Owners of family pools want the floor and walls scrubbed, and the water filtered, without a hose to the pool's own pump. They need a corded robotic pool cleaner that runs on tracks. One adult drops it in, lifts it out and empties it without turning it over. With a cross-head screwdriver the owner must be able to clear the pump and change the cable without opening anything sealed.

It lives in chlorinated or salted water up to 35 °C, and dries in the sun. It plugs into our existing poolside supply (30 V DC, 180 W at most) through a 15 m floating two-core cable, 8 mm thick.

We mould plastic pool equipment and make our own tools. Our largest press closes with 650 t. Final assembly is hand work with screwdrivers, and we have no welding or gluing stations.

| Target or limit | Value |
|---|---|
| Yearly volume | 60,000 |
| Pool | 10 × 5 m, up to 5 m deep |
| Cycle | 2 hours |
| Travel speed | at least 10 m/min |
| Filtered flow | at least 10 m³/h |
| Debris room | at least 2.5 litres |
| Length × width × height, without cable | 460 × 430 × 280 mm |
| Mass without cable | 7.5 kg |
| Running power | 140 W at 30 V |
| Sealing | IP68 at 5 m |
| Lift by hand, full of water | 150 N |
| Pull on the cable | 120 N |
| Push on a cover left open | 26 N |
| Openings on the way to the pump's rotor | 5.6 mm at most (a small child's finger) |
| Factory cost without supply and cable | €120 |

---

**Steering, scrubbing and 460 mm of length**

The cleaner has to cross 50 m² several times in two hours and turn at every wall. One motor geared to both tracks is cheapest, but it can only run straight. I give each track its own reversing gearmotor (24 V, 18 W, 93 rpm, 1.2 N m rated, 3 N m stalled). Run opposite ways, they turn the machine on the spot. A gyroscope on the board holds the heading, so I need no encoders.

The second gear stage sits inside the front wheel: a 15-tooth pinion in a 50-tooth ring, module 2. The wheel turns at 93 × 15/50 = 27.9 rpm and lays down 42 track pitches of 10 mm a turn, so the speed is 11.7 m/min. Each wheel gets 1.2 × 50/15 × 0.9 = 3.6 N m, which is 54 N at its 66.8 mm pitch radius. I estimate 15 N of skid in a turn, and 0.9 kg of weight under water, or 9 N, on a wall.

The brush could run right across the machine, ahead of the tracks. The tracks already span 416 mm, and an 85 mm brush in front makes about 500 mm, over the limit. So the brush lies between the tracks, its front 7 mm behind theirs. The price is width: it scrubs 250 mm of the 388 mm, and leaves 69 mm on each side to the next pass. At 11.7 m/min it still sweeps 350 m² in two hours, seven times the floor.

A motor for the brush would add 0.6 kg, two shaft seals and a lead. I leave it out to save cost. A 14-tooth gear on the brush's right end runs in the right wheel's ring instead. The brush makes 100 rpm, and its fins move at 2.3 times the ground speed. If it drags with 0.5 N m, my estimate, it takes 0.5 × 50/14 = 1.8 N m from the right wheel and leaves 27 N there. The gyroscope has to correct that imbalance.

The pinion's teeth push with 3/0.015 = 200 N when stalled. I don't want that on the motor's shaft seals, so the pinion has its own 22 mm journal in an HDPE bushing in the chassis. A sintered stainless hub on the shaft turns it through six loose splines. Wheels and gears are acetal. The wheels run on water-lubricated HDPE bushings, 28 mm across.

The track is one TPU loop, moulded 6.8 mm short on 940 mm and stretched on. That saves a tensioner. A ring round each wheel runs in a gap in the track's teeth and guides it both ways.

**The water's way through**

A basket that drops out below would mean turning over a wet machine. The basket therefore lifts out of the top, behind the motors. Stacking it over them fails on height: 148 mm of basket on 100 mm of motor unit, with belly, lid and duct, passes 280 mm.

Water enters a 130 × 32 mm slot in the belly, lifts a rubber flap in the basket's floor, leaves through the mesh and reaches the pump. The basket holds about 3 litres up to the mouth of its rim. Its floor is hinged, so debris falls out without a hand inside.

For the pump I weigh a centrifugal wheel against an axial one. At 13 m³/h, 2,800 rpm and even a full metre of head, the specific speed is 2,800 × √0.0036 / 1^0.75 ≈ 170, which is axial territory. The impeller is 68.4 mm across with 1 mm of tip gap, straight on the shaft of a 70 W motor. The duct under the lid sends the jet up and back through a grille, which presses the machine onto floor or wall.

The grille's holes are 11 mm, too wide for a child's finger. Grids with 5 mm slots therefore stand at both ends of the pump: one in the duct's mouth, which stays when the lid is open, and one at the inlet funnel, which stays when the basket is out.

**Keeping three motors dry**

One box holds both gearmotors, the pump motor and the board. Separate housings would each need a cover seal and a cable gland. This way there are five places to seal: the cover, three shafts and the cable socket. Each shaft has two lip seals. The cover's 3 mm O-ring lies in a 2.3 mm groove, squeezed 23%.

Box and cover are 30% glass-filled PP, 3 mm thick. At 5 m the floor, taken as a clamped strip 89 mm wide, sees 0.05 × 89²/(2 × 3²) = 22 MPa. The pump motor draws 24 × 3.7 = 89 W and gives 70 W, so 19 W must leave as heat. Its can sits in a close well bedded in heat-sink paste. About 0.010 m² of 3 mm wall passes 0.9 W/K, so the can runs some 21 K over the pool.

The cable ends in a sealed plug on the cover, and a slit rubber grommet lets it out of the body. It can be changed with the box shut and the fascia on. The owner opens the lid, lifts out the basket, unscrews the impeller cover and reaches forward under the fascia's rear edge. The plug's axis is 28 mm in from that edge. The gap there is 105 − 62 = 43 mm wide, between float and shroud, and 218.5 − 171 = 47.5 mm high, between the fascia and the collar round the basket; beside the plug's path a screw boss leaves only 39 mm. Unscrewed, the plug must rise 28 mm to clear the collar and has 35 mm, and the cable slips out sideways through a slot in the fascia. Only 8.5 mm of the plug's nut stands above the deck, so a trial must show that an owner's fingers can loosen and tighten it.

**Making and assembling it**

At 60,000 a year nearly every plastic piece is injection moulded. The chassis is the largest: 400 × 363 mm over everything, at 30 MPa at most 4.4 MN, or 445 t, inside our press. It is ABS, which shrinks far less than PP and so holds the gear centres better. Lid, shell, fascia and handle are ASA for the sun. The basket is PP. Flaps, skirt and grommet are pressed EPDM. The brush is a PVC tube with thirteen TPE rings, all from one simple mould.

For cost, one gearmotor serves both sides, because its foot lies in the plane of its shaft, and the cable float is one moulding used twice. Pieces are screwed, snapped, pressed or trapped in place, since there is no welding or gluing.

The motor unit is closed and leak-tested on the bench. It drops onto four posts in the chassis and is screwed from below. Hubs, bushings and pinions go in from the sides, then come deck, shroud, floats, fascia, basket and shell with lid. Brush, wheels and tracks follow. To clear the impeller, the owner opens the lid and takes out two screws.

**Against the targets**

- Volume: the processes suit 60,000 a year; press hours and assembly time are still to be worked out.
- Pool and cycle: not shown. Floor and walls are up to 50 + 30 × 5 = 200 m², which 350 m² covers 1.75 times before turns and overlap; the route has to be timed. Wall climbing is to be tested, since it hangs on the jet and the track's grip.
- Speed: met, 11.7 m/min against 10, at the motors' rated speed.
- Filtered flow: to be tested. I estimate 13 m³/h pumped, of which 11 pass the mesh.
- Debris room: met, about 3 litres against 2.5 (2.7 in the frame, 0.4 in the rim).
- Size: met, 416 × 388 × 250 mm against 460 × 430 × 280.
- Mass: met, 6.3 kg against 7.5; the three motors are 2.3 kg of it.
- Power: missed with a clogged basket. With a clean one it is 4.5 A × 30 V = 135 W at the motors' rated currents, to be confirmed by measurement. With a clogged one I estimate 0.27 N m at the pump against 0.24 rated, which at the full 24 V would draw 4.2 A and bring the total to about 147 W, over the 140 W. The board must lower the pump's voltage to hold it to its rated 3.7 A, which isn't in the design yet. A filling basket then passes less water. Until then the pump can run above its rated torque with only a thermal cut-out, and a full basket should not be left running. With both track motors slowed to their 2.1 A limit, just short of a stall, the motors could draw up to 24 × 7.9 = 190 W, over the supply's 180 W, so the board must slow the pump then too.
- IP68 at 5 m: to be tested, and the 22 MPa in the box's floor set against the material's creep strength at 35 °C.
- Lift of 150 N: to be tested. Each of the handle's two screws takes 75 N over 8 mm of thread; the arch and the fascia under it need a pull test.
- Cable pull of 120 N: to be tested on the cover round the socket.
- Push on the open lid: to be tested. 26 N at 203 mm puts about 90 N on each of two stops, 29 mm from the hinge.
- Finger openings: met, 5 mm against 5.6.
- Cost: not costed; the €120 needs a priced parts list and assembly times before release.

Three more points stay open. The track keeps only about 15 N in each run, by estimate, and nothing takes up later stretch; if a worn-in track jumps teeth at stall, it needs a tensioner. The lift acts only about 10 mm above the weight, so the machine rights itself weakly; if it stays tipped in a trial, foam must move higher. Acetal, sintered steel and the NBR lip seals also need a long soak in strongly chlorinated and in salted water at 35 °C before I trust them.

design.py (build123d, millimetres) builds the pieces and their assembly, and ends with product, the parts list, where each made piece names the folder of its shop programs. Its other words: bodies: what moves as one, the first standing still; joins: how the copies of a body hold; joints: a tree, each at 0 in the pose drawn; after: joints that move first; holds_by: the pair that keeps a setting, or hand, or load; stops: copies that meet at the end of a range; couples: gears, screws, belts and cables; rolls: how it runs on the floor; springs: their two ends; cables: drawn only; order: each copy with the way it comes from, and how far; show: about six seconds of the product at work; comes_out: pulls right out; along: threaded on before the wire is fixed; limbs: a latch, tab or flap that bends as part of its piece; carries: the load of its use; yearly: how many are made in a year; spec: the ratings, loads, sizes and flows of such a product; drives: what moves each axis. Part 1 of 3:

FILE: design.py
"""Tracked robotic pool cleaner with one brush, an axial pump and a top-loading basket. +y is forward."""

import math
from functools import cache

from build123d import *


ADD, CUT, KEEP = Mode.ADD, Mode.SUBTRACT, Mode.INTERSECT
UP, DOWN, RIGHT, LEFT, AHEAD, BACK = (0, 0, 1), (0, 0, -1), (1, 0, 0), (-1, 0, 0), (0, 1, 0), (0, -1, 0)
SIDES = (1, -1)
WALL, DRAFT, GAP = 2.5, 0.6, 0.4

# Thread-forming screws: pilot hole, clearance hole, boss
PILOT = {2.9: 2.3, 3.5: 2.8, 4.2: 3.3, 4.8: 3.8}
CLEAR = {2.9: 3.3, 3.5: 4, 4.2: 4.7, 4.8: 5.3}
BOSS = {2.9: 6.5, 3.5: 7.5, 4.2: 9, 4.8: 10}
PIN, PIN_LENGTH, PIN_PRESS, PIN_RUN = 3, 8, 2.92, 3.3

# Tracks and wheels
TRACK_PITCH, TRACK_TEETH, FRONT_TEETH, REAR_TEETH = 10, 94, 42, 23
TRACK_X, TRACK_WIDTH, BAND, LUG, TOOTH = 158, 36, 2.6, 2.7, 5
FRONT_R, REAR_R = (n * TRACK_PITCH / math.tau for n in (FRONT_TEETH, REAR_TEETH))
WHEELBASE, FRONT_Y = 304.5, 160
TRACK_STRETCH = 3.4  # The track is moulded on centres this much closer than the wheels'
FRONT = (FRONT_Y, FRONT_R + BAND / 2 + LUG)
REAR = (FRONT_Y - WHEELBASE, REAR_R + BAND / 2 + LUG)
WHEEL_WIDTH, WEB_Z, HUB_LENGTH = 33, 14, 23
GUIDE, GUIDE_GAP, GUIDE_Z, TOOTH_END = 2, 3, TRACK_WIDTH / 2, 14  # A ring round each wheel runs in a gap in the track's teeth
STUB_D, BUSH_D, HUB_D, RUNNING = 24, 28.4, 33, 0.4
STUB_END = TRACK_X + HUB_LENGTH + GAP
FRONT_WINDOW, REAR_WINDOW = (22, 45), (19, 25)
FRONT_CAP_R, REAR_CAP_R, CAP_BARB = 63.5, 33.5, 22

# Gears inside the front wheels
MODULE, RING_TEETH, PINION_TEETH, BRUSH_TEETH, BACKLASH = 2, 50, 15, 14, 0.35
GEAR_X, GEAR_WIDTH, GEAR_SEAT, GEAR_WEB = 160, 10, 5, 2
PINION_ANGLE, BRUSH_ANGLE = 135, -53
PINION_D, PINION_END, DRIVE_BUSH_D, DRIVE_BUSH_X, BUSH_FLANGE = 22, 129, 26, (143, 158.2), 1.5
DRIVE_HUB_X, DRIVE_HUB_D, SPLINE_ROOT, SPLINES, SPLINE_SLOT, SPLINE_RIB, SPLINE_PLAY = (128.5, 141), 16.6, 12.2, 6, 3, 2, 0.5
SPACER, WASHER = (3.2, 8, 22), (3.2, 12, 1)  # Bore, outside, length; they clamp the drive hub and leave the pinion free


def polar(centre, radius, angle):
    return (centre[0] + radius * math.cos(math.radians(angle)), centre[1] + radius * math.sin(math.radians(angle)))


PINION = polar(FRONT, MODULE * (RING_TEETH - PINION_TEETH) / 2, PINION_ANGLE)
BRUSH = polar(FRONT, MODULE * (RING_TEETH - BRUSH_TEETH) / 2, BRUSH_ANGLE)

# Brush
BRUSH_R, BRUSH_HALF, FIN_ROWS, FIN_PITCH, FIN, FIN_SLIT, FIN_STEP, SLEEVES = 42.3, 125, 16, 19.2, 1.6, 1.2, 3.75, 13
TUBE_D, TUBE_HEX, ADAPTER_END, JOURNAL_D, GEAR_HEX, END_FLOAT = 50, 43, 136.1, 12, 9.5, 1.2
SLEEVE_KEY, KEYWAYS = (3, 1.2), 6
HOLDER_X, HOLDER_HUB, HOLDER_SPAN, BRUSH_BUSH_D, KEYHOLE = 154, 22, 20, 16, 13
HOLDER_HUB_END = ADAPTER_END + END_FLOAT + BUSH_FLANGE

# Chassis
TUB_WALL, TUB_HALF, TUB_REAR, TUB_CORNER, BELLY, TUB_TOP, TUB_ROUND = 3, 144.5, -116, 50, 12, 161, 38
TUB_NOSE, NOSE_TOP, HOOD_R, CHEEK_R, ARM_R, ARM_END = 213, 97, 44.5, 62, 33, 157
FLOOR, HOOD_TOP, RIM_SLOPE = BELLY + TUB_WALL, BRUSH[1] + HOOD_R + TUB_WALL, (98, 160)
SPRUE_PAD = (0, 45)
GROOVE_PITCH, GROOVE_FOOT = 6, 75
INTAKE, INTAKE_Y, SKIRT_DEPTH = (130, 32), -4, 5
BULKHEAD_Y, BILGE_SLOTS = 61, (22, 112)
SHELL_SCREWS = ((151, -10), (152, 72))
FASCIA_SCREW, FASCIA_SEAT = (82, 185), 138
FLAP_TOP, FLAP_FOOT, FLAP_HALF, FLAP_STUD_Z, FLAP_STUDS = 75, 26, (91, 82), 69, (-75, -25, 25, 75)
FLAP_EAR, FLAP_CREASE, FLAP_HEM = (2.5, 12), (65, 55), 15
SKIRT_STUDS = [(x, INTAKE_Y + y) for x in (-60, 0, 60) for y in (-25.5, 25.5)]
PANEL_Y, PANEL_HALF, PANEL_Z, CLIP = 13, 75, 42, (2, 12)
FLOAT, FLOAT_AT, FLOAT_POSTS = (27, 194, 40), (105, 28), ((113, 70), (113, 116))
NOSE_FLOAT, NOSE_FLOAT_Y = (149, 67), 171  # With the floats it weighs 0.9 kg under water, and its lift acts 10 over its weight

# Skin of the lid, fascia and handle: height along the middle, the nose's profile, and the blends between them
TOP_LINE = ((-160, 226), (-118, 234), (-65, 240), (0, 242.5), (50, 242.5), (90, 241), (130, 237), (170, 231), (230, 218))
NOSE_LINE = ((70, 221), (100, 222), (130, 218), (165, 206), (200, 195), (250, 181))
TAIL_LINE = ((179, -145), (205, -136), (228, -125), (255, -110))
HULL_HALF, CROWN_R, NOSE_R, SHOULDER = 141, 620, 230, (66, 62)
LID_EDGE = ((0, 78), (64, 78), (101, 68), (132, 57), (124, 5), (116, -45), (109, -82), (101, -102), (84, -112), (54, -118))
TONGUE_HALF, TONGUE_FOOT, TONGUE_TIP, COWL_HALF, COWL_RISE = 52, 207, -134.4, 39, 10
GRILLE_HALF, GRILLE_Y, GRILLE_Z, GRILLE_SLOPE, CELL = 35, (-116, -73), 226, 22, 12.2
HINGE, LID_OPEN = (-123, 215), 100
TRUNNION_D, HINGE_PLATE, CHEEK_X, LID_STOP, STOP_ANGLE, TAIL_TIP, TAIL_SLOPE = 5, (46.5, 50), 53.8, (25, 33), 8, (-11, -29.5), 31
LINER_Z, LINER_HALF, LINER_Y, DUCT_HALF = 196.5, 96, (-119, 60), 42
LINER_SCREWS = ((62, -42), (62, 28))
LIP_SWING = 1.2  # Room ahead of the liner's lip, for the lid's swing
DECK_Z, DECK_HALF, DECK_Y, DECK_SCREW, HATCH = 221, 100, (62, 121), (72, 68), (62, 116)
MOUTH_TOP, MOUTH_RAMP = 234.8, (70, 88)  # Height of the duct's mouth, and the ends of the ramp that leads up to it
HANDLE_SEAT, HANDLE_SCREW, HANDLE_HALF = 192, (97.5, 153), 107
HANDLE_END = ((101, 130), (110, 168))
FASCIA_FOOT, SHIELD, SHIELD_STEP = 98, ((117, 205), (112, 158, 60), (86, 120, 30)), 1.5
HANDLE_VENT, LID_RIBS, LID_RIB_PITCH, LID_RIB_Y = (30, 161), 9, 15, (58, 76)
LATCH, LATCH_TOP, LATCH_ARM, LATCH_SPRING = (81, 234.5), 241.7, (50, 55), (52.5, 53)
SPRING_D, SPRING_WIRE, SPRING_Z = 8, 0.6, (213, 227.5)
CABLE_D, CABLE_EXIT, RELIEF_D, CABLE_SLOT = 8, (-99, 90), 21, 8.4

# Rear shell: control rows of seam (x, y, z), hem (x, y), depth of the shoulder and its fullness, from the middle of the back to the fender
SHELL_ROWS = ((0, -123, 221, 0, -154, 24, 0.9), (52, -121, 221, 62, -152, 24, 0.9), (101, -114, 228, 124, -142, 28, 0.85),
              (110, -80, 226, 157, -98, 31, 0.85), (118, -35, 219, 168, -40, 31, 0.85), (126, 12, 209, 173, 12, 29, 0.95),
              (133, 62, 193, 177, 62, 23, 1.2), (136, 115, 176, 181, 115, 14, 1.7), (134, 170, 160, 184, 170, 3, 2.4))
SHELL_HEM, SHELL_TIP, SHELL_FOOT = 118, -147.1, ((-165, 164), (-110, 152), (-15, 121), (40, 128), (110, 146), (180, 151))
FENDER_TOP, FENDER_END = ((5, 208), (57, 194), (110, 178), (170, 160)), 159

# Basket
BASKET_Y, BASKET, BASKET_Z, BASKET_WALL, MESH = -12, (192, 114), (24, 172), 2.8, 0.4
FRAME_LIP, RIM, RIM_MOUTH, RIM_TOP, RIM_SCREW = (196, 118), (102, -73.5, 64.5), (176, 96), 195.2, (93.5, 54.5)
BAY, BAY_TOP, BAY_SKIRT, BAY_COLLAR = (98.6, -70.5, 61.5), TUB_TOP + WALL, 143, 171
BAIL_Z, BAIL_REACH, BAIL = 184, 98, (12, 4)
TRAP_Z, TRAP_HINGE, TRAP_LUG, CHIMNEY_TOP = 21, (-61, 27.5), (72.8, 77), 58
TRAP_LIP, TRAP_LIP_TOP, TRAP_PLAY, CATCH_Z = 1.75, 28, 0.15, 45

# Motor unit
BOX_X, BOX_Y, BOX_Z, BOX_WALL, BOX_CORNER = (-117, 117), (63, 158), (69, 130), 3, 10
BOX_FEET, BOX_FOOT_Z, BOX_FOOT_D = [(x, y) for x in (-78, 78) for y in (80, 112)], 58, 9.4
PUMP_Y, PUMP_D, PUMP_Z, PUMP_EAR, SHAFT_D, SHAFT_FLAT = 98, 60, (37, 122), 37, 8, 3
BOX_SCREWS = [*((x, y) for x in (-96, -32, 32, 96) for y in (BOX_Y[0] - 8, BOX_Y[1] + 8)), (BOX_X[0] - 8, PUMP_Y), (BOX_X[1] + 8, PUMP_Y)]
BOX_FLANGE, COVER_RIM, COVER_RIBS, COVER_RIB = 4.5, 8, (-73, -48, -22, 22, 48, 73, 100), 5.5
WELL_D, WELL_FLOOR = 61.6, 36
SEAL = (16, 5)  # Lip seal 8 x 16 x 5
GEARMOTOR, GEARMOTOR_X, GEARHEAD, CAN_D, SPIGOT_D = (PINION[0] - 7, PINION[1]), (29.5, 112.5), (44, 26), 38, 14
MOTOR_SCREWS, DRIVE_SEAL_X, CRADLES = ((108, 90), (108, 100.5)), BOX_X[1], ((45, CAN_D), (94, GEARHEAD[0]))
IMPELLER_D, IMPELLER_Z, IMPELLER_HUB, SHROUD_Z, SHROUD_LEG = 68.4, 160, (34, 22), (147, 196.2), 52
TIP_GAP, FUNNEL, GUARD_SLOT, GUARD_PITCH = 1, (88, 42.5), 5, 6.6
SOCKET_AT, SOCKET_TAIL, PLUG_TOP, POUCH, POUCH_AT = (-90, 90), 14, 50, (24, 8, 52.5), (73, 70.8)
BOARD, BOARD_AT, BOARD_HOLE = (70, 41, 1.6), (-68, 88.5, 81), (31, 15)
SOCKETS = {"supply": (-22, -13.5), "pump": (21.5, -14.5), "left": (-15, 1), "right": (7.5, 1)}
POWER_PITCH, DRIVE_PITCH = 3.96, 2.5  # JST VH for supply and pump, JST XH for the drives

# Cable float, and the coil that the rest of the 15 m makes
BUOY, BUOY_AT, BUOY_LEAN = (62, 114), (146, 140, 371), (8, 40)
BUOY_VENTS, BUOY_VENT = (-33, 0, 33), (1.4, 4, 13)
BUOY_CORE, BUOY_GRIP = (41, 73), 0.5
COIL_AT, COIL, COIL_TURNS, PLUG_AT = (146, 290, 148), (240, 143), 12, (40, 262, 16)


# ---------------------------------------------------------------- features

def level(z):
    return Plane.XY.offset(z)


def across(x):
    """Sketch plane in y and z, which looks along +x."""
    return Plane.YZ.offset(x)


def facing(y):
    """Sketch plane in x and z, which looks along -y."""
    return Plane.XZ.offset(-y)


def lean(length, draft=DRAFT):
    return abs(length) * math.tan(math.radians(draft))


def outline(corners, grow=0):
    """A closed wire through corners (u, v) or (u, v, radius), grown outward."""
    spots = [Vector(*c[:2]) for c in corners]
    turn = math.copysign(1, sum(a.cross(b).Z for a, b in zip(spots, spots[1:] + spots[:1])))
    ends = []
    for k, spot in enumerate(spots):
        a, b = (spot - spots[k - 1]).normalized(), (spots[(k + 1) % len(spots)] - spot).normalized()
        spot += Vector(a.Y + b.Y, -a.X - b.X) * (turn * grow / (1 + a.dot(b)))
        if len(corners[k]) < 3 or not corners[k][2]:
            ends.append((spot,))
            continue
        radius = max(corners[k][2] + grow * turn * math.copysign(1, a.cross(b).Z), 0.3)
        half = math.acos(a.dot(b)) / 2
        ends.append((spot - a * radius * math.tan(half), spot + (b - a).normalized() * radius * (1 / math.cos(half) - 1), spot + b * radius * math.tan(half)))
    edges = []
    for here, there in zip(ends, ends[1:] + ends[:1]):
        if len(here) == 3:
            edges.append(Edge.make_three_point_arc(*here))
        if (there[0] - here[-1]).length > 1e-5:
            edges.append(Edge.make_line(here[-1], there[0]))
    return Wire(edges)


def rect(u0, u1, v0, v1, radius=0):
    return [(u0, v0, radius), (u1, v0, radius), (u1, v1, radius), (u0, v1, radius)]


def centred(size, radius=0, at=(0, 0)):
    return rect(at[0] - size[0] / 2, at[0] + size[0] / 2, at[1] - size[1] / 2, at[1] + size[1] / 2, radius)


def both(half):
    """An outline from its right half."""
    return [*half, *((-c[0], *c[1:]) for c in reversed(half))]


def flip(corners, side):
    return [(side * c[0], *c[1:]) for c in corners]


def hexagon(flats, radius=0, at=(0, 0)):
    return [(*polar(at, flats / math.sqrt(3), 60 * k), radius) for k in range(6)]


def prism(plane, corners, length, draft=0, grow=0):
    """An outline drawn along the plane's normal (against it, if length is negative), which narrows by the draft."""
    start = plane * outline(corners, grow)
    if not draft:
        return Solid.extrude(Face(start), plane.z_dir * length)
    return Solid.make_loft([start, plane.offset(length) * outline(corners, grow - lean(length, draft))], ruled=True)


def rod(at, way, length, d, draft=0):
    plane = Plane(at, z_dir=way)
    return Solid.make_cone(d / 2, d / 2 - lean(length, draft), length, plane) if draft else Solid.make_cylinder(d / 2, length, plane)


def pad(plane, corners, length, draft=0, grow=0, mode=ADD):
    add(prism(plane, corners, length, draft, grow), mode=mode)


def pocket(plane, corners, length, draft=0, grow=0):
    pad(plane, corners, length, draft, grow, CUT)


def boss(spots, way, length, d, draft=DRAFT, mode=ADD):
    add([rod(at, way, length, d, draft) for at in spots], mode=mode)


def hole(spots, way, length, d, draft=0):
    boss(spots, way, length, d, draft, CUT)


def pilot(spots, way, length, screw):
    """Holes for thread-forming screws, with a lead-in."""
    hole(spots, way, length, PILOT[screw], DRAFT)
    hole(spots, way, 0.5, PILOT[screw] + 1, 45)


def hanging(spots, screw, under):
    """Screw bosses that hang from a curved wall, cored up to it."""
    add([(rod(at, UP, 50, BOSS[screw], -DRAFT) - rod(at, UP, 50, PILOT[screw], DRAFT)) & under for at in spots])
    hole(spots, UP, 0.5, PILOT[screw] + 1, 45)


def tower(spots, length, top, screw):
    """Hollow posts, open below, which a screw passes upward."""
    tops = [Vector(at) + (0, 0, length) for at in spots]
    boss(tops, DOWN, length - 1, top, -1)
    add([rod(at - (0, 0, WALL), DOWN, length + 6, top - 2 * 2.2, -1) + rod(at, DOWN, WALL, CLEAR[screw]) for at in tops], mode=CUT)


def turned(corners, mode=ADD):
    """Revolves an outline (radius, z) about z."""
    revolve(Face(Plane.XZ * outline(corners)), Axis.Z, mode=mode)


def ear(x, corners, thick, root, way):
    """A flat ear at x, which stands up or down from its root; its inner face leans off for the draft."""
    side = math.copysign(1, x)
    wedge = prism(level(root - way * 10), centred((2 * abs(x) - 2 * lean(10), 600)), way * 60, -DRAFT)
    return prism(across(x), corners, side * thick) - wedge


def sloped(at, angle):
    """A plane through (y, z), which rises toward +y."""
    return Plane((0, *at), RIGHT, (0, *polar((0, 0), 1, angle + 90)))


def fin(x, thick, corners, parting):
    """A plate across x, with draft both ways from its parting plane."""
    band = rect(x, x + thick, -150, 150)
    return prism(across(x), corners, thick) & (prism(parting, band, 70, DRAFT) + prism(parting, band, -70, DRAFT))


def guard_slots(y, count, low, high):
    """A row of slots too narrow for a child's finger, drawn from behind."""
    return [prism(facing(y), centred((GUARD_SLOT, high - low), at=((k - (count - 1) / 2) * GUARD_PITCH, (low + high) / 2)), -6, 1) for k in range(count)]


def from_hinge(corners):
    return [(HINGE[0] + c[0], HINGE[1] + c[1], *c[2:]) for c in corners]


def pair(x, y, z):
    return [(side * x, y, z) for side in SIDES]


def mirrored(shape):
    return [shape, shape.mirror(Plane.YZ)]


def one(shape):
    """The largest solid of what a cut leaves."""
    return max(shape.solids(), key=lambda s: s.volume)


def curve(table, at):
    """A smooth curve through a table's points."""
    k = max(0, min(len(table) - 2, sum(p[0] <= at for p in table) - 1))
    (u0, v0), (u1, v1) = table[k], table[k + 1]
    slope = lambda i: (table[min(i + 1, len(table) - 1)][1] - table[max(i - 1, 0)][1]) / (table[min(i + 1, len(table) - 1)][0] - table[max(i - 1, 0)][0])
    t, h = (at - u0) / (u1 - u0), u1 - u0
    if not 0 <= t <= 1:
        return v0 + (v1 - v0) * t
    return (1 + 2 * t) * (1 - t) ** 2 * v0 + t * (1 - t) ** 2 * h * slope(k) + t * t * (3 - 2 * t) * v1 + t * t * (t - 1) * h * slope(k + 1)


def ease(at, start, end):
    t = min(max((at - start) / (end - start), 0), 1)
    return t * t * (3 - 2 * t)


# ---------------------------------------------------------------- skins

def blend(*faces):
    """Faces (distance outside, blend radius) rounded into each other: negative inside, positive outside."""
    return sum(max(1 + d / r, 0) ** 2.4 for d, r in faces) ** (1 / 2.4) - 1


def hull(x, y, z):
    """Crowned top, flanks and bowed nose."""
    top = z - curve(TOP_LINE, y) + x * x / (2 * CROWN_R)
    flank = abs(x) - HULL_HALF + lean(1, 1.5) * (z - FASCIA_FOOT)
    nose = y - curve(NOSE_LINE, z) + x * x / (2 * NOSE_R)
    return blend((top, SHOULDER[1] - 16 * ease(y, 90, 170)), (flank, SHOULDER[0] - 26 * ease(z, 200, 110)), (nose, 34 - 8 * ease(z, 200, 110)))


def lid_skin(x, y, z):
    """The hull with the cowl, the spine ahead of it, a scallop and a wing on each side, and the tongue behind."""
    cowl = COWL_RISE * (1 - ease(y, -80, 30)) * (1 - ease(abs(x), COWL_HALF - 2 - 14 * ease(y, -70, 20), TONGUE_HALF - 1)) * (0.2 + 0.8 * ease(y, -124, -72))
    scallop = 4.5 * ease(abs(x), 26, 50) * (1 - ease(abs(x), 60, 105)) * (1 - ease(y, -10, 30))
    wing = 7 * ease(abs(x), 60, 125) * (1 - ease(y, -110, 50))
    top = hull(x, y, z - cowl + scallop - wing) * SHOULDER[1]
    return blend((top, 12), (curve(TAIL_LINE, z) - y + x * x / 3000, 9))


def meet(skin, start, way, wall=0.0):
    """Where a ray from inside meets the skin, or the face that lies wall under it."""
    at = lambda s: [p + w * s for p, w in zip(start, way)]
    near, far = 0, 260
    for _ in range(30):
        near, far = ((near + far) / 2, far) if skin(*at((near + far) / 2)) < 0 else (near, (near + far) / 2)
    x, y, z = at(near)
    e = 1.2
    normal = Vector(skin(x + e, y, z) - skin(x - e, y, z), skin(x, y + e, z) - skin(x, y - e, z), skin(x, y, z + e) - skin(x, y, z - e)).normalized()
    return Vector(at(near - wall / normal.dot(Vector(way))))


def height(skin, x, y, wall=0.0):
    return meet(skin, (x, y, 120), UP, wall).Z


def arch(skin, y, z, tilt, wall, steps):
    """A section of the skin, over a base line at y and z, in a plane that is tilted forward."""
    s, c = math.sin(math.radians(tilt)), math.cos(math.radians(tilt))
    half = [meet(skin, (0, y, z), (math.cos(t), s * math.sin(t), c * math.sin(t)), wall) for t in (math.pi / 2 * k / steps for k in range(steps + 1))]
    spots = half + [Vector(-p.X, p.Y, p.Z) for p in half[-2::-1]]
    return Wire([Edge.make_spline(spots, parameters=list(range(len(spots)))), Edge.make_line(spots[-1], spots[0])])


@cache
def hull_body(wall=0.0):
    """Sections that lean back a little at first, and fan out forward round the nose until they lie flat."""
    fan = [(*polar((70, 70), 22 - wall, 90 - tilt), tilt) for tilt in range(-15, 91, 5)]
    return Solid.make_loft([arch(hull, y, z, tilt, wall, 14) for y, z, tilt in fan])


@cache
def lid_body(wall=0.0):
    stations = (-139, -136, -133, -130, -127, -124, -120, -116, -111, -105, -98, -90, -80, -70, -58, -44, -30, -16, -4, 8, 20, 32, 44, 57, 70, 84)
    return Solid.make_loft([arch(lid_skin, y, 150 - wall, 0, wall, 36) for y in stations])


def shell_row(row):
    """A cubic B-spline over the control rows, mirrored at the first."""
    rows = [(-r[0], r[1], r[2], -r[3], *r[4:]) for r in SHELL_ROWS[1:2]] + [*SHELL_ROWS, [2 * a - b for a, b in zip(*SHELL_ROWS[:-3:-1])]]
    k = min(int(row), len(SHELL_ROWS) - 2)
    t = row - k
    weights = ((1 - t) ** 3, 3 * t ** 3 - 6 * t * t + 4, -3 * t ** 3 + 3 * t * t + 3 * t + 1, t ** 3)
    return [sum(w * r[i] for w, r in zip(weights, rows[k:])) / 6 for i in range(len(rows[0]))]


def shell_section(row, wall, side):
    """From inside the seam, over the shoulder, to under the hem."""
    x0, y0, top, x1, y1, shoulder, fullness = shell_row(row)
    span, drop = math.hypot(x1 - x0, y1 - y0), top - SHELL_HEM
    knee = Vector(span - lean(drop - shoulder, 5), -shoulder)
    line = []
    for t in (k / 12 for k in range(13)):
        a, b, c = (1 - t) ** 2, 2 * t * (1 - t) * fullness, t * t
        line.append((knee * b + Vector(span, -drop) * c) / (a + b + c))
    first, last = knee.normalized(), (line[-1] - knee).normalized()
    line = [line[0] - first * (11 + wall), line[0] - first * 5.5, *line, line[-1] + last * (8 + wall)]
    ways = [(line[min(k + 1, len(line) - 1)] - line[max(k - 1, 0)]).normalized() for k in range(len(line))]
    line = [p + Vector(w.Y, -w.X) * wall for p, w in zip(line, ways)]
    place = lambda u, v: Vector(side * (x0 + (x1 - x0) * u / span), y0 + (y1 - y0) * u / span, top + v)
    spots = [place(p.X, p.Y) for p in line]
    corner = place(line[0].X, line[-1].Y)
    return Wire([Edge.make_spline(spots, parameters=list(range(len(spots)))), Edge.make_line(spots[-1], corner), Edge.make_line(corner, spots[0])])


@cache
def shell_body(wall=0.0):
    last = 2 * (len(SHELL_ROWS) - 1)
    return Solid.make_loft([shell_section(abs(k) / 2, wall, math.copysign(1, k)) for k in range(-last, last + 1)])


# ---------------------------------------------------------------- shell, fascia, handle and lid

def seam_line(grow):
    """The lid's side and rear edge on the right, from its front corner to the tongue."""
    spots = [Vector(*p) for p in LID_EDGE[3:]]
    ways = [(spots[min(k + 1, len(spots) - 1)] - spots[max(k - 1, 0)]).normalized() for k in range(len(spots))]
    return [p + Vector(-w.Y, w.X) * grow for p, w in zip(spots, ways)]


def plan_prism(runs, z=100, length=170):
    """An upright prism on a symmetric plan; runs of its right half with more than two points are curves."""
    runs = [[Vector(p[0], p[1], z) if isinstance(p, tuple) else Vector(p.X, p.Y, z) for p in run] for run in runs]
    runs += [[Vector(-p.X, p.Y, z) for p in run[::-1]] for run in runs[::-1]]
    edges = []
    for run, after in zip(runs, runs[1:] + runs[:1]):
        if len(run) > 1:
            edges.append(Edge.make_spline(run) if len(run) > 2 else Edge.make_line(*run))
        if (after[0] - run[-1]).length > 1e-4:
            edges.append(Edge.make_line(run[-1], after[0]))
    return Solid.extrude(Face(Wire(edges)), (0, 0, length))


def lid_plan(grow=0.0):
    seam = seam_line(grow)
    return plan_prism([[*LID_EDGE[1:3], seam[0]], seam, [(TONGUE_HALF + grow, seam[-1].Y - 1), (TONGUE_HALF + grow, TONGUE_TIP)]])


def shell_opening(grow=0.0):
    """The mouth under the lid, and the room between the fenders."""
    seam = seam_line(1.1 + grow)
    flank = [(meet(hull, (0, y, curve(FENDER_TOP, y) - 10), RIGHT).X + 0.8 + grow, y) for y in (seam[0].Y - 1, 80, 105, 130, 150, 166)]
    return plan_prism([[(flank[-1][0], 200)], flank[::-1], [(flank[0][0] - 4, flank[0][1] - 9), *seam[1:]], [(TONGUE_HALF - 5, seam[-1].Y)]], 60, 200)


def shell_foot(rise=0.0):
    """All that lies under the shell's lower edge."""
    return prism(across(-230), [(-200, 40), (-200, SHELL_FOOT[0][1] + rise), *((y, z + rise, 60) for y, z in SHELL_FOOT), (260, SHELL_FOOT[-1][1] + rise), (260, 40)], 460)


def fender_ends(wall=0.0):
    return prism(level(90), rect(-183.5, 183.5, -200, FENDER_END, 11), 170, 1, 1 - wall)


def shell_notch(grow=0.0):
    half = TONGUE_HALF + 1
    return prism(facing(-100), both([(half, TONGUE_FOOT - 6, 9), (half + 1.2, 260)]), 60, grow=grow)


def hinge_cheek():
    """Stands on the bay deck, and reaches forward to the lid's stop."""
    near, far = LID_STOP
    foot = BAY_TOP - HINGE[1]
    return fin(CHEEK_X, 3, from_hinge([(-25, 4), (3, 4), (near, 10.3), (far - 0.4, 11.3), (far - 0.2, 4.6), (far - 1, -4), (7, foot), (-25, foot)]), sloped(HINGE, STOP_ANGLE))


def make_rear_shell():
    with BuildPart() as shell:
        add(shell_body() & fender_ends())
        add(shell_body(WALL) & fender_ends(WALL), mode=CUT)
        add([shell_opening(), shell_foot(), prism(facing(SHELL_TIP), rect(-60, 60, 140, 180), 10)], mode=CUT)
        add(shell_notch(), mode=CUT)
        # Hinge cheeks, with the lid's trunnions and its stops
        under = shell_body(WALL / 2)
        add(mirrored(one((hinge_cheek() & under) + (hinge_cheek() & Solid.make_box(30, 50, 90, Plane((45, HINGE[0] + 3, 150)))))))
        # A web boxes each cheek in, against a push on the open lid
        add(mirrored(prism(level(BAY_COLLAR), rect(CHEEK_X + 1, TUB_HALF, HINGE[0] - 0.2, HINGE[0] + 1), 60, -DRAFT) & under))
        root, (near, far) = CHEEK_X + 1, LID_STOP
        stop = [polar(HINGE, near, STOP_ANGLE), polar(HINGE, far, STOP_ANGLE), *from_hinge([(far - 0.6, 11), (near, 10)])]
        add(mirrored(rod((root, *HINGE), LEFT, root - HINGE_PLATE[0], TRUNNION_D) + rod((root, *HINGE), LEFT, root - HINGE_PLATE[1] - GAP, TRUNNION_D + 2)))
        channel = prism(across(CHEEK_X), from_hinge([(near + 2.5, 6.8), (far - 2.8, 7.1), (far - 2.6, 13), (near + 2.3, 13)]), -10)
        add(mirrored(prism(across(root), stop, HINGE_PLATE[0] + 0.3 - root) - channel))
        for x, y in SHELL_SCREWS:
            hanging(pair(x, y, BAY_TOP), 3.5, under)
    return shell.part


def shield(wall=0.0):
    """The shield round the hand recess is sunk by a step, where a proud one would be an undercut"""
    return prism(facing(150), both(SHIELD), -100, grow=wall) - Pos(0, -SHIELD_STEP, 0) * hull_body(wall)


def hand_recess(grow=0.0):
    """The bowl behind the handle."""
    rows = ((159, 176, 30, 14), (161, 165, 58, 20), (166, 155, 78, 24), (176, 148, 87, 22), (192, 141.5, 89, 18), (212, 130, 90, 14), (232, 115, 91, 12), (256, 96, 92, 12))  # z, y, half width, corner
    return Solid.make_loft([level(z - grow * k) * outline(rect(-half, half, y, 270, r), grow * math.sqrt(1 - k * k) * (1.2 if z > 190 else 1))
                            for (z, y, half, r), k in zip(rows, (0.98, 0.93, 0.75, 0.35, 0, 0, 0, 0))])


def handle_plan():
    (x0, y0), (x1, y1) = HANDLE_END
    return [(76, y0), (x0, y0), (HANDLE_HALF + 0.6, y0 + (y1 - y0) * (HANDLE_HALF + 0.6 - x0) / (x1 - x0)), (HANDLE_HALF + 0.6, 240), (76, 240)]


def fascia_dents(grow=0.0):
    """Hand recess, seats for the handle's ends, and the rebate for the impeller cover."""
    return [hand_recess(grow), *mirrored(prism(level(HANDLE_SEAT - grow), handle_plan(), 70, -1, grow)),
            prism(level(DECK_Z - grow), rect(-DECK_HALF - GAP, DECK_HALF + GAP, 20, HANDLE_END[0][1] + 8), 40, -1, grow) + rod((*CABLE_EXIT, DECK_Z - grow), UP, 40, RELIEF_D + 3.8 + 2 * grow, -1)]


def fascia_foot(rise=0.0):
    """All that lies under the fascia's lower edge, which steps up over the chassis's rim."""
    return prism(across(-230), [(-50, 40), (-50, TUB_TOP + rise), (RIM_SLOPE[0] + rise, TUB_TOP + rise), (RIM_SLOPE[1] - 2 + rise, FASCIA_FOOT + rise), (300, FASCIA_FOOT + rise), (300, 40)], 460)


def fascia_back(grow=0.0):
    """All that lies behind the fascia's rear edge."""
    (x1, y1), (x2, y2) = LID_EDGE[2:4]
    return prism(level(90), both([(170, 0), (170, y2 - 2), (x2 + 4, y2 + 0.8), (x1, y1 + 1.8), (x1 - 8, DECK_Y[0]), (HATCH[0], DECK_Y[0]), (*HATCH, 8)]), 170, grow=grow)


@cache
def fascia_room(wall=WALL):
    room = hull_body(wall) - shield(wall)
    for dent in fascia_dents(wall):
        room -= dent
    return one(room)


def make_fascia():
    with BuildPart() as fascia:
        add(hull_body())
        add(shield(), mode=CUT)
        for dent in fascia_dents():
            add(dent, mode=CUT)
        add(fascia_room(), mode=CUT)
        add([fascia_foot(), fascia_back()], mode=CUT)
        # Lugs that lie between the chassis and the shell
        x, y = SHELL_SCREWS[1]
        for side in SIDES:
            pad(level(TUB_TOP), flip([(138.3, y - 7), (x + 4.5, y - 7, 4), (x + 4.5, y + 7, 4), (138.3, y + 7)], side), WALL)
        hole(pair(x, y, TUB_TOP), UP, WALL, CLEAR[3.5])
        # Bosses for the chassis's front towers and for the impeller cover
        hanging(pair(*FASCIA_SCREW, FASCIA_SEAT), 3.5, fascia_room(WALL / 2))
        boss(pair(*DECK_SCREW, DECK_Z - 1), DOWN, 10, BOSS[3.5])
        pilot(pair(*DECK_SCREW, DECK_Z), DOWN, 12, 3.5)
        hole(pair(*HANDLE_SCREW, HANDLE_SEAT), DOWN, WALL + 1, CLEAR[3.5])
        # The cable slips in sideways, and posts keep the floats down
        hole([(*CABLE_EXIT, DECK_Z + 1)], DOWN, WALL + 2, 19)
        pocket(level(DECK_Z + 1), rect(CABLE_EXIT[0], 0, CABLE_EXIT[1] - CABLE_SLOT / 2, CABLE_EXIT[1] + CABLE_SLOT / 2), -WALL - 2)
        hanging([at for x, y in FLOAT_POSTS for at in pair(x, y, BAY_TOP + FLOAT[2])], 3.5, fascia_room(WALL / 2))
    return fascia.part


def under_handle(rise=0.0):
    """All that lies under the arch of the handle's lower edge."""
    z = HANDLE_SEAT + rise
    return prism(facing(260), [(-150, 120), (150, 120), (150, z), (92, z, 5), (70, z + 11, 70), (0, z + 18, 380), (-70, z + 11, 70), (-92, z, 5), (-150, z)], 200)


def handle_outline(grow=0.0):
    (x0, y0), (x1, y1) = HANDLE_END
    return both([(HANDLE_HALF + 0.6, 240), (HANDLE_HALF + 0.6, y0 + (y1 - y0) * (HANDLE_HALF + 0.6 - x0) / (x1 - x0)), (x0, y0), (89, y0), (76, y0 + 15, 30), (30, y0 + 22, 250)]), grow - GAP - 0.2


def make_handle():
    corners, grow = handle_outline()
    with BuildPart() as handle:
        add(hull_body())
        pad(level(HANDLE_SEAT), corners, 60, 1, grow, KEEP)
        add(hull_body(WALL) & prism(level(HANDLE_SEAT - 5), corners, 65, 1, grow - WALL + 0.1), mode=CUT)
        add(under_handle(WALL), mode=CUT)
        hanging(pair(*HANDLE_SCREW, HANDLE_SEAT + WALL), 3.5, hull_body(WALL / 2))
        # Vents, which let the air out as it sinks
        add([prism(level(z), centred((3.5, 2), 0.5, (x, y)), 30) for x, y, z in pair(*HANDLE_VENT, 220)], mode=CUT)
    return handle.part


def make_handle_grip():
    corners, grow = handle_outline()
    with BuildPart() as grip:
        add(under_handle(WALL))
        add(under_handle(), mode=CUT)
        pad(level(HANDLE_SEAT - 5), corners, 60, 0, grow, KEEP)
        add(hull_body(0.6), mode=KEEP)
        hole(pair(*HANDLE_SCREW, HANDLE_SEAT), UP, WALL + 1, CLEAR[3.5])
    return grip.part


def grille_plane(rise=0.0):
    return sloped((GRILLE_Y[0], GRILLE_Z + rise), GRILLE_SLOPE)


def grille_well(grow=0.0):
    """The well in the cowl, with the grille as its floor."""
    return prism(level(GRILLE_Z - 8), rect(-GRILLE_HALF, GRILLE_HALF, *GRILLE_Y, 9), 40, -6, grow - 1).split(grille_plane(-grow), Keep.TOP)


def grille_cells():
    """Six-sided holes, which narrow toward the duct."""
    step, cells = CELL * math.sqrt(3) / 2, []
    inside = prism(level(GRILLE_Z - 9), rect(-GRILLE_HALF, GRILLE_HALF, *GRILLE_Y, 9), 40, grow=-1.5)
    for i in range(-3, 4):
        for k in range(-2, 3):
            y = sum(GRILLE_Y) / 2 + (k + (i + 1) % 2 / 2) * CELL
            z = GRILLE_Z + (y - GRILLE_Y[0]) * math.tan(math.radians(GRILLE_SLOPE))
            cell = prism(level(z + 3), hexagon(CELL - 1.1, 0, (i * step, y)), -9, 3) & inside
            cells += [solid for solid in (cell.solids() if cell else []) if solid.volume > 190]
    return cells


def tongue_foot(rise=0.0):
    """All that lies under the tongue's lower edge."""
    return prism(facing(-105), both([(150, 140), (150, TONGUE_FOOT + 14 + rise), (TONGUE_HALF + 0.5, TONGUE_FOOT + 14 + rise), (TONGUE_HALF - 1, TONGUE_FOOT + rise, 8)]), 50) & Solid.make_box(120, 60, 100, Plane((-60, -160, 130)))


@cache
def lid_room(wall=WALL):
    return one(lid_body(wall) - grille_well(wall))


def lid_ribs():
    """Short ribs behind the latch."""
    ends = [[Vector(x, y, height(lid_skin, x, y) - 0.4) for y in LID_RIB_Y] for x in ((k - LID_RIBS // 2) * LID_RIB_PITCH for k in range(LID_RIBS))]
    return [rod(a, b - a, (b - a).length, 2) for a, b in ends]


def make_lid():
    with BuildPart() as lid:
        add(lid_body())
        add(grille_well(), mode=CUT)
        add(lid_room(), mode=CUT)
        add(lid_plan(), mode=KEEP)
        add([tongue_foot(), *grille_cells()], mode=CUT)
        add(lid_ribs())
        under = lid_body(WALL / 2)
        # Pads that shut the hinge's slots, and a rib that shuts the duct over the impeller cover
        y, z = HINGE
        add([prism(level(z + TRUNNION_D / 2 + 0.2), centred((2, 6), at=(side * sum(HINGE_PLATE) / 2, y)), 30, -DRAFT) & under for side in SIDES])
        add(prism(level(MOUTH_TOP + WALL + 0.3), centred((2 * DUCT_HALF + 4, 1.3), at=(0, DECK_Y[0] - 0.4)), 30, -DRAFT) & under)
        # Bosses for the liner, lugs for the latch's pins, and stops for its tails
        for x, y in LINER_SCREWS:
            hanging(pair(x, y, liner_seat(x, y)), 2.9, under)
        y, z = LATCH
        for x in (LATCH_ARM[0] - 4.5, -LATCH_ARM[0] + 0.5):
            pad(across(x), [(y - 20, z + 3.5), (y - 6, z - 3.5), (y + 3.5, z - 3.5, 3.4), (y + 3.5, z + 3.5, 3.4)], 4)
        hole([(-LATCH_ARM[1], y, z)], RIGHT, 2 * LATCH_ARM[1], PIN_RUN)
        add([rod(at, UP, 15, 4, -DRAFT) & under for at in pair(*LATCH_SPRING, SPRING_Z[1] + 3)])
    return lid.part


def liner_seat(x, y):
    return round(height(lid_skin, x, y, WALL)) - 12


def liner_plan():
    return both([(HINGE_PLATE[1], LINER_Y[0]), (HINGE_PLATE[1], -111), (DUCT_HALF + 4, -107.5), (DUCT_HALF + 4, -72, 3), (LINER_HALF, -72, 14), (LINER_HALF, LINER_Y[1], 6)])


def hinge_plate():
    """A slot for the trunnion, and a tail that meets the shell's stop when the lid is open"""
    (inner, outer), (near, far), r = HINGE_PLATE, LID_STOP, TRUNNION_D / 2 + 0.15
    tail = [polar((0, 0), reach, STOP_ANGLE - LID_OPEN) for reach in (far - 1, near - 1.5)]
    plate = [(-4.3, 0.3), (-5, -10), TAIL_TIP, *tail, (12, LINER_Z - HINGE[1]), (11.8, -8), (7, 2.3), (r + 0.1, 2.3), (r, -r, r - 0.1), (-r, -r, r - 0.1), (-r - 0.1, 0.3)]
    return fin(inner - 0.1, outer - inner + 0.3, from_hinge(plate), sloped(from_hinge([TAIL_TIP])[0], TAIL_SLOPE))


def make_lid_liner():
    """Shuts the basket, and makes the duct from the pump to the cowl."""
    front, plan = LINER_Y[1], liner_plan()
    with BuildPart() as liner:
        pad(level(LINER_Z), plan, 50, DRAFT)
        pocket(level(LINER_Z + WALL), plan, 50, -DRAFT, -2.6)
        for side in SIDES:
            pad(level(LINER_Z + 1), flip(rect(DUCT_HALF + 1.4, DUCT_HALF + 3.99, -74, front - 1), side), 48, DRAFT)
        add(lid_room(WALL + 0.35), mode=KEEP)
        # The rear wall ends under the grille's well
        pocket(level(GRILLE_Z - 3.7), rect(4.5 - GRILLE_HALF, GRILLE_HALF - 4.5, LINER_Y[0] - 1, LINER_Y[0] + 1.5), 15, -1)
        # Mouth of the duct, and room for the latch's tails
        pocket(facing(front + 3), both([(DUCT_HALF, LINER_Z + WALL), (DUCT_HALF + 0.8, 250)]), 15)
        for side in SIDES:
            pocket(facing(front + 3), flip([(LATCH_ARM[0] - 2, SPRING_Z[1] - 4.6), (60, SPRING_Z[1] - 4.6), (61, 250), (LATCH_ARM[0] - 2.5, 250)], side), 15)
        add(mirrored(hinge_plate()))
        # A lip dips into the basket's mouth and centres it; 1.3 is left over the rim, where the pump's suction draws inward
        mouth = centred((RIM_MOUTH[0], RIM_MOUTH[1] - LIP_SWING), 4, (0, BASKET_Y - LIP_SWING / 2))
        add(prism(level(LINER_Z), mouth, -4, 15, -0.15) - prism(level(LINER_Z), mouth, -4, -1, -2.2))
        for x, y in LINER_SCREWS:
            tower(pair(x, y, LINER_Z), liner_seat(x, y) - LINER_Z, 11.5, 2.9)
        # Spring seats
        boss(pair(*LATCH_SPRING, SPRING_Z[0]), DOWN, SPRING_Z[0] - LINER_Z - 1, SPRING_D + 1, -1)
        add([prism(level(SPRING_Z[0]), centred((6.5, 4), at=(x, front - 3)), LINER_Z + 1 - SPRING_Z[0], -DRAFT) for x, _, _ in pair(*LATCH_SPRING, 0)])
        boss(pair(*LATCH_SPRING, SPRING_Z[0]), UP, 2.5, SPRING_D - 2, 5)
        hole(pair(*LATCH_SPRING, SPRING_Z[0] - 1), DOWN, 20, SPRING_D - 3.4, -1)
    return liner.part


def make_latch():
    y, z = LATCH
    under, tail, barb = LATCH_TOP - WALL, SPRING_Z[1], DECK_Z - 0.3
    seat = LATCH_SPRING[1]
    with BuildPart() as latch:
        pad(level(under), both([(64, LID_EDGE[0][1] + 1.8, 1), (54, y + 18, 6)]), WALL, 2)
        pad(level(under + 1), rect(-LATCH_ARM[0] - 1, LATCH_ARM[0] + 1, y + 15, y + 17.5), -6, 2)
        arm = [(y - 1, under + 1), (y - 1, z + 3.4), (y - 3.5, z + 1, 2), (y - 5, tail + 5.5), (seat + 4, tail + 3), (seat - 5, tail + 3), (seat - 5, tail), (seat - 2, tail), (seat - 1.5, tail - 2),
               (seat + 1.5, tail - 2), (seat + 2, tail), (y - 1, tail, 2), (y - 1, barb), (y - 2.8, barb), (y - 2.8, barb - 0.8), (y, barb - 4), (y + 2.4, barb - 4),
               (y + 3.6, z), (y + 10, under + 1)]
        for side in SIDES:
            add(ear(side * LATCH_ARM[0], arm, 4, under, -1))
            hole([(side * LATCH_ARM[0], y, z)], (side, 0, 0), 5, PIN_PRESS)
    return latch.part


def plinth_plan():
    return both([(66, LATCH[0] + 8, 3), (58, DECK_Y[1] - 8, 6), (44, DECK_Y[1] - 8, 3), (40, LATCH[0] + 18, 4)])


def duct_mouth(wall=0.0):
    """Under the lid's front edge, the room over the impeller rises to the height of the lid's duct"""
    (knee, toe), rear, half = MOUTH_RAMP, DECK_Y[0], DUCT_HALF - 1 + wall
    ramp = prism(across(-50), [(rear - 10, DECK_Z - 5), (toe, DECK_Z - 5), (toe, DECK_Z), (knee, MOUTH_TOP, 12), (rear - 10, MOUTH_TOP)], 100, grow=wall)
    return ramp & prism(level(DECK_Z), rect(-half, half, rear if wall else rear - 1, toe + 5), 20, 1)


def duct_guard():
    """A grid in the duct's mouth, tied at head and foot, keeps fingers from the impeller: its wall and its slots"""
    y, foot = DECK_Y[0] + 0.25, SHROUD_Z[1] + 0.3
    return prism(level(MOUTH_TOP), rect(GAP - DUCT_HALF, DUCT_HALF - GAP, y, y + 4.5), foot - MOUTH_TOP, DRAFT), guard_slots(y - 0.1, 12, foot + 2, MOUTH_TOP - 0.3)

def make_impeller_cover():
    top = DECK_Z + WALL
    rear, front = DECK_Y
    y, z = LATCH
    with BuildPart() as cover:
        pad(level(DECK_Z), both([(DECK_HALF - 8, rear), (DECK_HALF, rear + 7), (DECK_HALF, HANDLE_END[0][1] - 4, 2), (DECK_HALF - 8, HANDLE_END[0][1] - 4, 2), (DECK_HALF - 16, front, 10)]), WALL, 1)
        boss([(*CABLE_EXIT, DECK_Z)], UP, WALL, RELIEF_D + 3, 1)
        # Plinth under the latch, with a dent for the fingers
        pad(level(top - 1), plinth_plan(), 7, 15)
        pocket(level(DECK_Z), plinth_plan(), 6, 15, -2.1)
        for side in SIDES:
            pocket(level(DECK_Z), flip(rect(LATCH_ARM[0] - 1, LATCH_ARM[1], y - 1.4, y + 7.5, 0.5), side), WALL)
            pad(level(top), centred((2.2, 7), at=(side * (LATCH_ARM[0] - 3), y - 1.5)), z - 3.5 - top, DRAFT)
        hole(pair(*DECK_SCREW, DECK_Z), UP, WALL, CLEAR[3.5])
        hole([(*CABLE_EXIT, DECK_Z)], UP, WALL, 15)
        pocket(level(DECK_Z), rect(CABLE_EXIT[0] - 20, CABLE_EXIT[0], CABLE_EXIT[1] - CABLE_SLOT / 2, CABLE_EXIT[1] + CABLE_SLOT / 2), WALL)
        add(duct_mouth(WALL))
        add(duct_mouth(), mode=CUT)
        wall, slots = duct_guard()
        add(wall - slots)
    return cover.part


def make_strain_relief():
    with BuildPart() as relief:
        r = CABLE_D / 2
        turned([(r, -12), (6, -12), (8.3, -WALL - 1), (8.3, -WALL), (7.5, -WALL), (7.5, 0), (RELIEF_D / 2, 0), (RELIEF_D / 2, 2.5, 1.5), (r + 1, 3.5), (r, 2.5)])
        # Slit, to go over the cable
        pocket(level(-12), rect(0, RELIEF_D, -0.6, 0.6), 16)
    return relief.part


# ---------------------------------------------------------------- chassis

def tub_body(grow=0.0):
    plan = both([(TUB_HALF, TUB_REAR, TUB_CORNER), (TUB_HALF, 176), (92, TUB_NOSE - 13, 150), (30, TUB_NOSE, 250)])
    side = [(TUB_REAR - 1.5, 220), (TUB_REAR - 1.5, BELLY, TUB_ROUND), (260, BELLY), (260, 220)]
    return prism(level(0), plan, 200, -DRAFT, grow - lean(BELLY)) & prism(across(-200), side, 400, grow=grow)


def tub_side(z):
    return TUB_HALF + lean(z) - lean(BELLY)


def tunnel(grow=0.0):
    """The room of the brush, under the hood."""
    y, z = BRUSH[0] - HOOD_R, BRUSH[1] + HOOD_R
    return prism(across(-200), [(y - 1, -20), (y, z, HOOD_R), (280, z), (280, -20)], 400, grow=grow)


def between_cheeks(grow=0.0):
    z = BRUSH[1] + HOOD_R
    return prism(facing(330), both([(141.7 + lean(z + 60), -60), (141.7, z), (141.7 + lean(220 - z), 220)]), 390, grow=grow)


@cache
def tub_room(wall=TUB_WALL):
    return tub_body(-wall) - tunnel(wall)


def arm_side():
    y, z = REAR
    top, foot = (ARM_R * math.tan(math.radians(45 + a / 2)) for a in (-1.5, 5.2))
    run = -65 - (y - ARM_R)
    return [(y - ARM_R, z + top, ARM_R), (y - ARM_R, z - foot, ARM_R), (-65, z - foot + lean(run, 5.2)), (-65, z + top + lean(run, 1.5))]


ARM_INNER, ARM_LEAN = [(97, 20), (101, -60, 9), (135, -78, 38), (143, -190)], 30


def arm_plan(outside, wall=0.0):
    """The arm's inner face follows the round of the chassis, forward toward the floor."""
    plane = Plane.XY.rotated((ARM_LEAN, 0, 0)).shift_origin((0, 0, 0))
    return Pos(0, -5, 0) * prism(plane.offset(-20), [*ARM_INNER, (outside, -190), (outside, 20)], 190, grow=-wall)


def arm_room(wall):
    return prism(across(ARM_END + 5), arm_side(), -80, DRAFT, 0.3 - wall) & arm_plan(190, wall)


def arm():
    """The right rear arm, hollow from the outside, with one rib."""
    body = prism(across(ARM_END), arm_side(), -70, -DRAFT) & arm_plan(170)
    rim = [e for e in body.edges() if e.center().X < 142 and e.center().Y < -66 and abs(e.tangent_at(0.5).Z) < 1 - 1e-6 or (abs(e.center().Y - REAR[0] + ARM_R) < 0.5 and e.center().X < 142)]
    body = body.fillet(4, rim) - prism(level(0), [(ARM_END + 1, -118), (149, -103, 20), (149, -50), (175, -50), (175, -118)], 100)
    rib = prism(across(147.5), rect(REAR[0] + 10, -60, REAR[1] - 0.8, REAR[1] + 0.8), -55, -DRAFT)
    return body - (arm_room(WALL) - (rib - rod((80, *REAR), RIGHT, 80, STUB_D - 2)) - tub_body())


def stub(centre, foot):
    """A hollow stub axle on the right, with its screw boss, a shoulder of ribs and two keys for the bushing."""
    y, z = centre
    shoulder = TRACK_X - 1.5
    with BuildPart() as axle:
        boss([(STUB_END, y, z)], LEFT, STUB_END - foot + 1.5, STUB_D - 2 * lean(STUB_END - shoulder), -DRAFT)
        hole([(STUB_END, y, z)], LEFT, STUB_END - foot, STUB_D - 4.6, DRAFT)
        boss([(STUB_END, y, z)], LEFT, STUB_END - foot + 1, BOSS[4.8] - 0.4, -DRAFT)
        for size in ((1.4, STUB_D - 3), (STUB_D - 3, 1.4)):
            pad(across(STUB_END - 4), centred(size, at=centre), foot - 1 - STUB_END + 4, -DRAFT)
        for size in ((2, HUB_D - 1), (HUB_D - 1, 2)):
            add(prism(across(shoulder), centred(size, at=centre), foot - 1.5 - shoulder, -DRAFT) - rod((foot - 2, y, z), RIGHT, 60, STUB_D - 2))
        add(prism(across(shoulder), centred((2, BUSH_D - 1), at=centre), 1.2) - rod((foot, y, z), RIGHT, 60, STUB_D - 2))
    return axle.part


def grooves():
    """Upright grooves round the back of the chassis."""
    flat, quarter, cuts = TUB_HALF - TUB_CORNER, TUB_CORNER * math.pi / 2, []
    for k in range(37):
        s = (k + 0.5) * GROOVE_PITCH
        turn = min(max(s - flat, 0), quarter) / TUB_CORNER
        out = Vector(math.sin(turn), -math.cos(turn))
        along = Vector(-out.Y, out.X)
        at = Vector(min(s, flat), TUB_REAR + TUB_CORNER + max(s - flat - quarter, 0)) + out * (TUB_CORNER + lean(GROOVE_FOOT + 2 - BELLY))
        notch = [tuple(p)[:2] for p in (at - out * 0.8, at + out * 0.4 + along * 1.6, at + out * 0.4 - along * 1.6)]
        cuts.append(Solid.extrude(Face(level(GROOVE_FOOT + 2) * outline(notch)), out * lean(90) + Vector(0, 0, 90)))
    return cuts


def nose_ribs():
    """The comb of ribs over the brush."""
    ribs = []
    for k in range(23):
        x = 2.5 + 5 * k
        y = TUB_NOSE + 1 - max(x - 4, 0) ** 2 / 570
        rib = [(y - 2.5, NOSE_TOP), (y + 4, NOSE_TOP), (y + 2.5, NOSE_TOP - 14, 4), (y - 2.5, NOSE_TOP - 14)]
        ribs.append(prism(across(x - 0.9), rib, 1.8) & prism(level(NOSE_TOP), centred((1.8, 30), at=(x, y)), -15, DRAFT))
    return ribs


def drain_windows():
    return [prism(facing(TUB_REAR - 5), centred((34, 28), 3, (x, 46)), -22, 1) for x in (-57, -19, 19, 57)]


def holder_screws():
    return [polar(BRUSH, HOLDER_SPAN, BRUSH_ANGLE + turn) for turn in (90, -90)]


def keyhole():
    """The slot in a cheek by which the brush's journal comes in."""
    near = [polar(BRUSH, KEYHOLE / 2, BRUSH_ANGLE + turn) for turn in (90, -90)]
    return [*near, *(polar(at, 40, BRUSH_ANGLE) for at in reversed(near))]


def bulkhead():
    """Parts the filter bay, which the pump draws from, from the flooded nose. The motor box's flange lies just over it"""
    top = BOX_Z[1] - BOX_FLANGE - 0.1
    return prism(level(top), centred((400, 1.8), at=(0, BULKHEAD_Y)), FLOOR - 1 - top, -0.5) & tub_body(-1) & prism(level(0), rect(0, 200, 0, 100), top)


def basket_seat(half):
    """A rib with a step and a lead-in, for a wall of the basket that lies half ahead of its middle."""
    edge = basket_wall(BASKET_Z[0], half) + TRAP_LIP + 0.35
    seat = [(edge - 14, FLOOR - 1), (edge - 13.5, TRAP_Z), (edge, TRAP_Z), (edge + 0.3, 36), (edge + 4, 42), (edge + 9, 42), (edge + 11, FLOOR - 1)]
    return prism(across(-2), seat, 4) & prism(level(FLOOR - 1), centred((2.4, 60), at=(0, edge)), 30, DRAFT)


def ledge():
    plan = [(0, TUB_REAR), (TUB_HALF, TUB_REAR, TUB_CORNER), (TUB_HALF, 150), (0, 150)]
    wedge = Solid.make_loft([level(z) * outline(plan, grow) for z, grow in ((TUB_TOP - TUB_WALL + 0.1, 0.5), (TUB_TOP - 1.8, 45), (TUB_TOP, 45))], ruled=True)
    return (wedge & Pos(0, 1, 0) * shell_body(WALL + 0.8) & prism(level(100), rect(0, 200, -200, RIM_SLOPE[0]), 100)) - tub_room(1)


CHEEK_FLOOR = TUB_HALF + 0.7


def chassis_half():
    """The right half, with all that both sides have."""
    with BuildPart() as tub:
        add(tub_body())
        split(bisect_by=Plane.YZ)
        pocket(across(-200), [(-200, TUB_TOP), (RIM_SLOPE[0], TUB_TOP), (RIM_SLOPE[1], NOSE_TOP), (280, NOSE_TOP), (280, 230), (-200, 230)], 400)
        add(tunnel() & between_cheeks(), mode=CUT)
        add(arm())
        # Cheek behind the front wheel, and the stub axles
        add(rod((ARM_END, *FRONT), LEFT, 17, 2 * CHEEK_R, -1) - between_cheeks())
        hole([(CHEEK_FLOOR, *FRONT)], RIGHT, 15, 2 * CHEEK_R - 5.4, -1)
        add([stub(FRONT, CHEEK_FLOOR), stub(REAR, 122) & (arm_plan(190, WALL / 2))])
        add(tub_room(), mode=CUT)
        pilot([(STUB_END, *FRONT)], LEFT, STUB_END - CHEEK_FLOOR, 4.8)
        pilot([(STUB_END, *REAR)], LEFT, STUB_END - 140.5, 4.8)
        # Keyhole for the brush, and bosses for its holder
        boss([(HOLDER_X, *at) for at in holder_screws()], LEFT, HOLDER_X - CHEEK_FLOOR + 1, BOSS[3.5], -DRAFT)
        pilot([(HOLDER_X, *at) for at in holder_screws()], LEFT, HOLDER_X - 141, 3.5)
        hole([(140, *BRUSH)], RIGHT, 6, HOLDER_HUB + 0.2)
        pocket(across(140), keyhole(), 18, -DRAFT)
        # Seat for the pinion's bushing
        seat = DRIVE_BUSH_X[1]
        boss([(seat, *PINION)], LEFT, seat - CHEEK_FLOOR + 1, DRIVE_BUSH_D + 5, -DRAFT)
        hole([(seat, *PINION)], LEFT, seat - 141, DRIVE_BUSH_D + 0.1, DRAFT)
        hole([(seat, *PINION)], LEFT, 0.5, DRIVE_BUSH_D + 1, 45)
        add([prism(across(140), centred((CLIP[0] + 1.2, CLIP[1] + 0.3), at=(PANEL_Y + s * (PANEL_HALF - CLIP[0] / 2 - 0.5), PANEL_Z)), 6) for s in SIDES], mode=CUT)
        add(grooves(), mode=CUT)
        # A ledge that shuts the room under the shell, with pads for its screws
        add(ledge())
        add([prism(level(TUB_TOP), [(TUB_HALF, y - 9), (x + 4.5, y - 6, 4), (x + 4.5, y + 6, 4), (TUB_HALF, y + 9)], -TUB_WALL) for x, y in SHELL_SCREWS])
        hole([(*at, TUB_TOP) for at in SHELL_SCREWS], DOWN, TUB_WALL, CLEAR[3.5])
        add([bulkhead(), Pos(0, BASKET_Y) * Rot(0, 0, -90) * basket_seat(BASKET[0] / 2), *(Pos(45, BASKET_Y) * Rot(0, 0, turn) * basket_seat(BASKET[1] / 2) for turn in (0, 180))])
        # Slots that drain the nose
        add([prism(level(FLOOR), centred((36, 6), 2.9, (x, BULKHEAD_Y + 8)), -TUB_WALL, 1) for x in BILGE_SLOTS], mode=CUT)
        tower([(x, y, BELLY) for x, y in BOX_FEET if x > 0], BOX_FOOT_Z - BELLY, 14, 4.2)
        # A cup on the front post locates the motor unit
        cup = (*BOX_FEET[-1], BOX_FOOT_Z)
        boss([cup], UP, 4, BOX_FOOT_D + 4, 1)
        hole([cup], UP, 4, BOX_FOOT_D + 0.1, -1)
        hole([(*BOX_FEET[-1], BOX_FOOT_Z + 4)], DOWN, 1, BOX_FOOT_D + 2.2, 45)
        tower([(*FASCIA_SCREW, BRUSH[1] + HOOD_R)], FASCIA_SEAT - BRUSH[1] - HOOD_R, 12.4, 3.5)
        # Fence behind the float on the hood
        pad(level(HOOD_TOP + 6), centred((16, 1.7), at=(40, NOSE_FLOAT_Y - 1.2)), -8.5, -DRAFT)
        add(nose_ribs())
    return tub.part


def make_chassis():
    with BuildPart() as tub:
        add(mirrored(chassis_half()))
        # Intake's collar, on which the basket's floor stands
        pad(level(FLOOR - 1), centred(INTAKE, 3, (0, INTAKE_Y)), TRAP_Z - FLOOR + 1, 1, 2.4)
        # A skid under the belly takes the sprue
        boss([(*SPRUE_PAD, BELLY + 1)], DOWN, 5.7, 11, 8)
        hole([(*SPRUE_PAD, FLOOR)], DOWN, 4.7, 5, 8)
        # Intake, drain, and holes for the studs of skirt and flap
        add([prism(level(BELLY), centred(INTAKE, 3, (0, INTAKE_Y)), 12, 1), *drain_windows(),
             *(rod((*at, BELLY), UP, TUB_WALL, 5) for at in SKIRT_STUDS), *(rod((u, TUB_REAR - 3, FLAP_STUD_Z), AHEAD, 7, 5) for u in FLAP_STUDS)], mode=CUT)
    return tub.part


def panel_body(wall=0.0):
    top, foot = 75, BELLY + 2
    slope = [(140, top + 9), (167, 50, 5), (181, foot + 3, 3), (181, 0), (120, 0), (120, top + 9)]
    return prism(facing(100), slope, 200, grow=-wall) & prism(across(130), rect(-PANEL_HALF, PANEL_HALF, foot, top, 4), 60, 1, 0.25 - wall)


def make_side_panel():
    """The sloping step inside a track."""
    with BuildPart() as panel:
        add(panel_body())
        add(panel_body(WALL), mode=CUT)
        pocket(facing(100), [(100, 0), (tub_side(0), 0), (tub_side(100), 100), (100, 100)], 200)
        # A clip at each end, slit free of the wall
        inside, y, (thick, wide) = tub_side(PANEL_Z) - TUB_WALL - 0.1, PANEL_HALF, CLIP
        clip = [(156, y - 0.25), (inside + TUB_WALL, y), (inside, y), (inside, y + 0.9), (inside - 0.6, y + 0.9), (inside - 3.5, y - 0.6), (inside - 3.5, y - thick), (156, y - thick - 0.3)]
        add([prism(level(PANEL_Z - wide / 2), [(u, s * v) for u, v in clip], wide) for s in SIDES])
        add([prism(across(140), centred((170, 1.6), at=(0, PANEL_Z + s * (wide / 2 + 0.8))), 15) for s in SIDES], mode=CUT)
    return panel.part


def stud(at, way, grip):
    """A rubber stud, pulled through a wall."""
    head = Vector(at) + Vector(way) * grip
    return rod(Vector(at) - Vector(way) * 0.5, way, grip + 0.5, 4.9) + rod(head, way, 3.5, 6.2, 25)
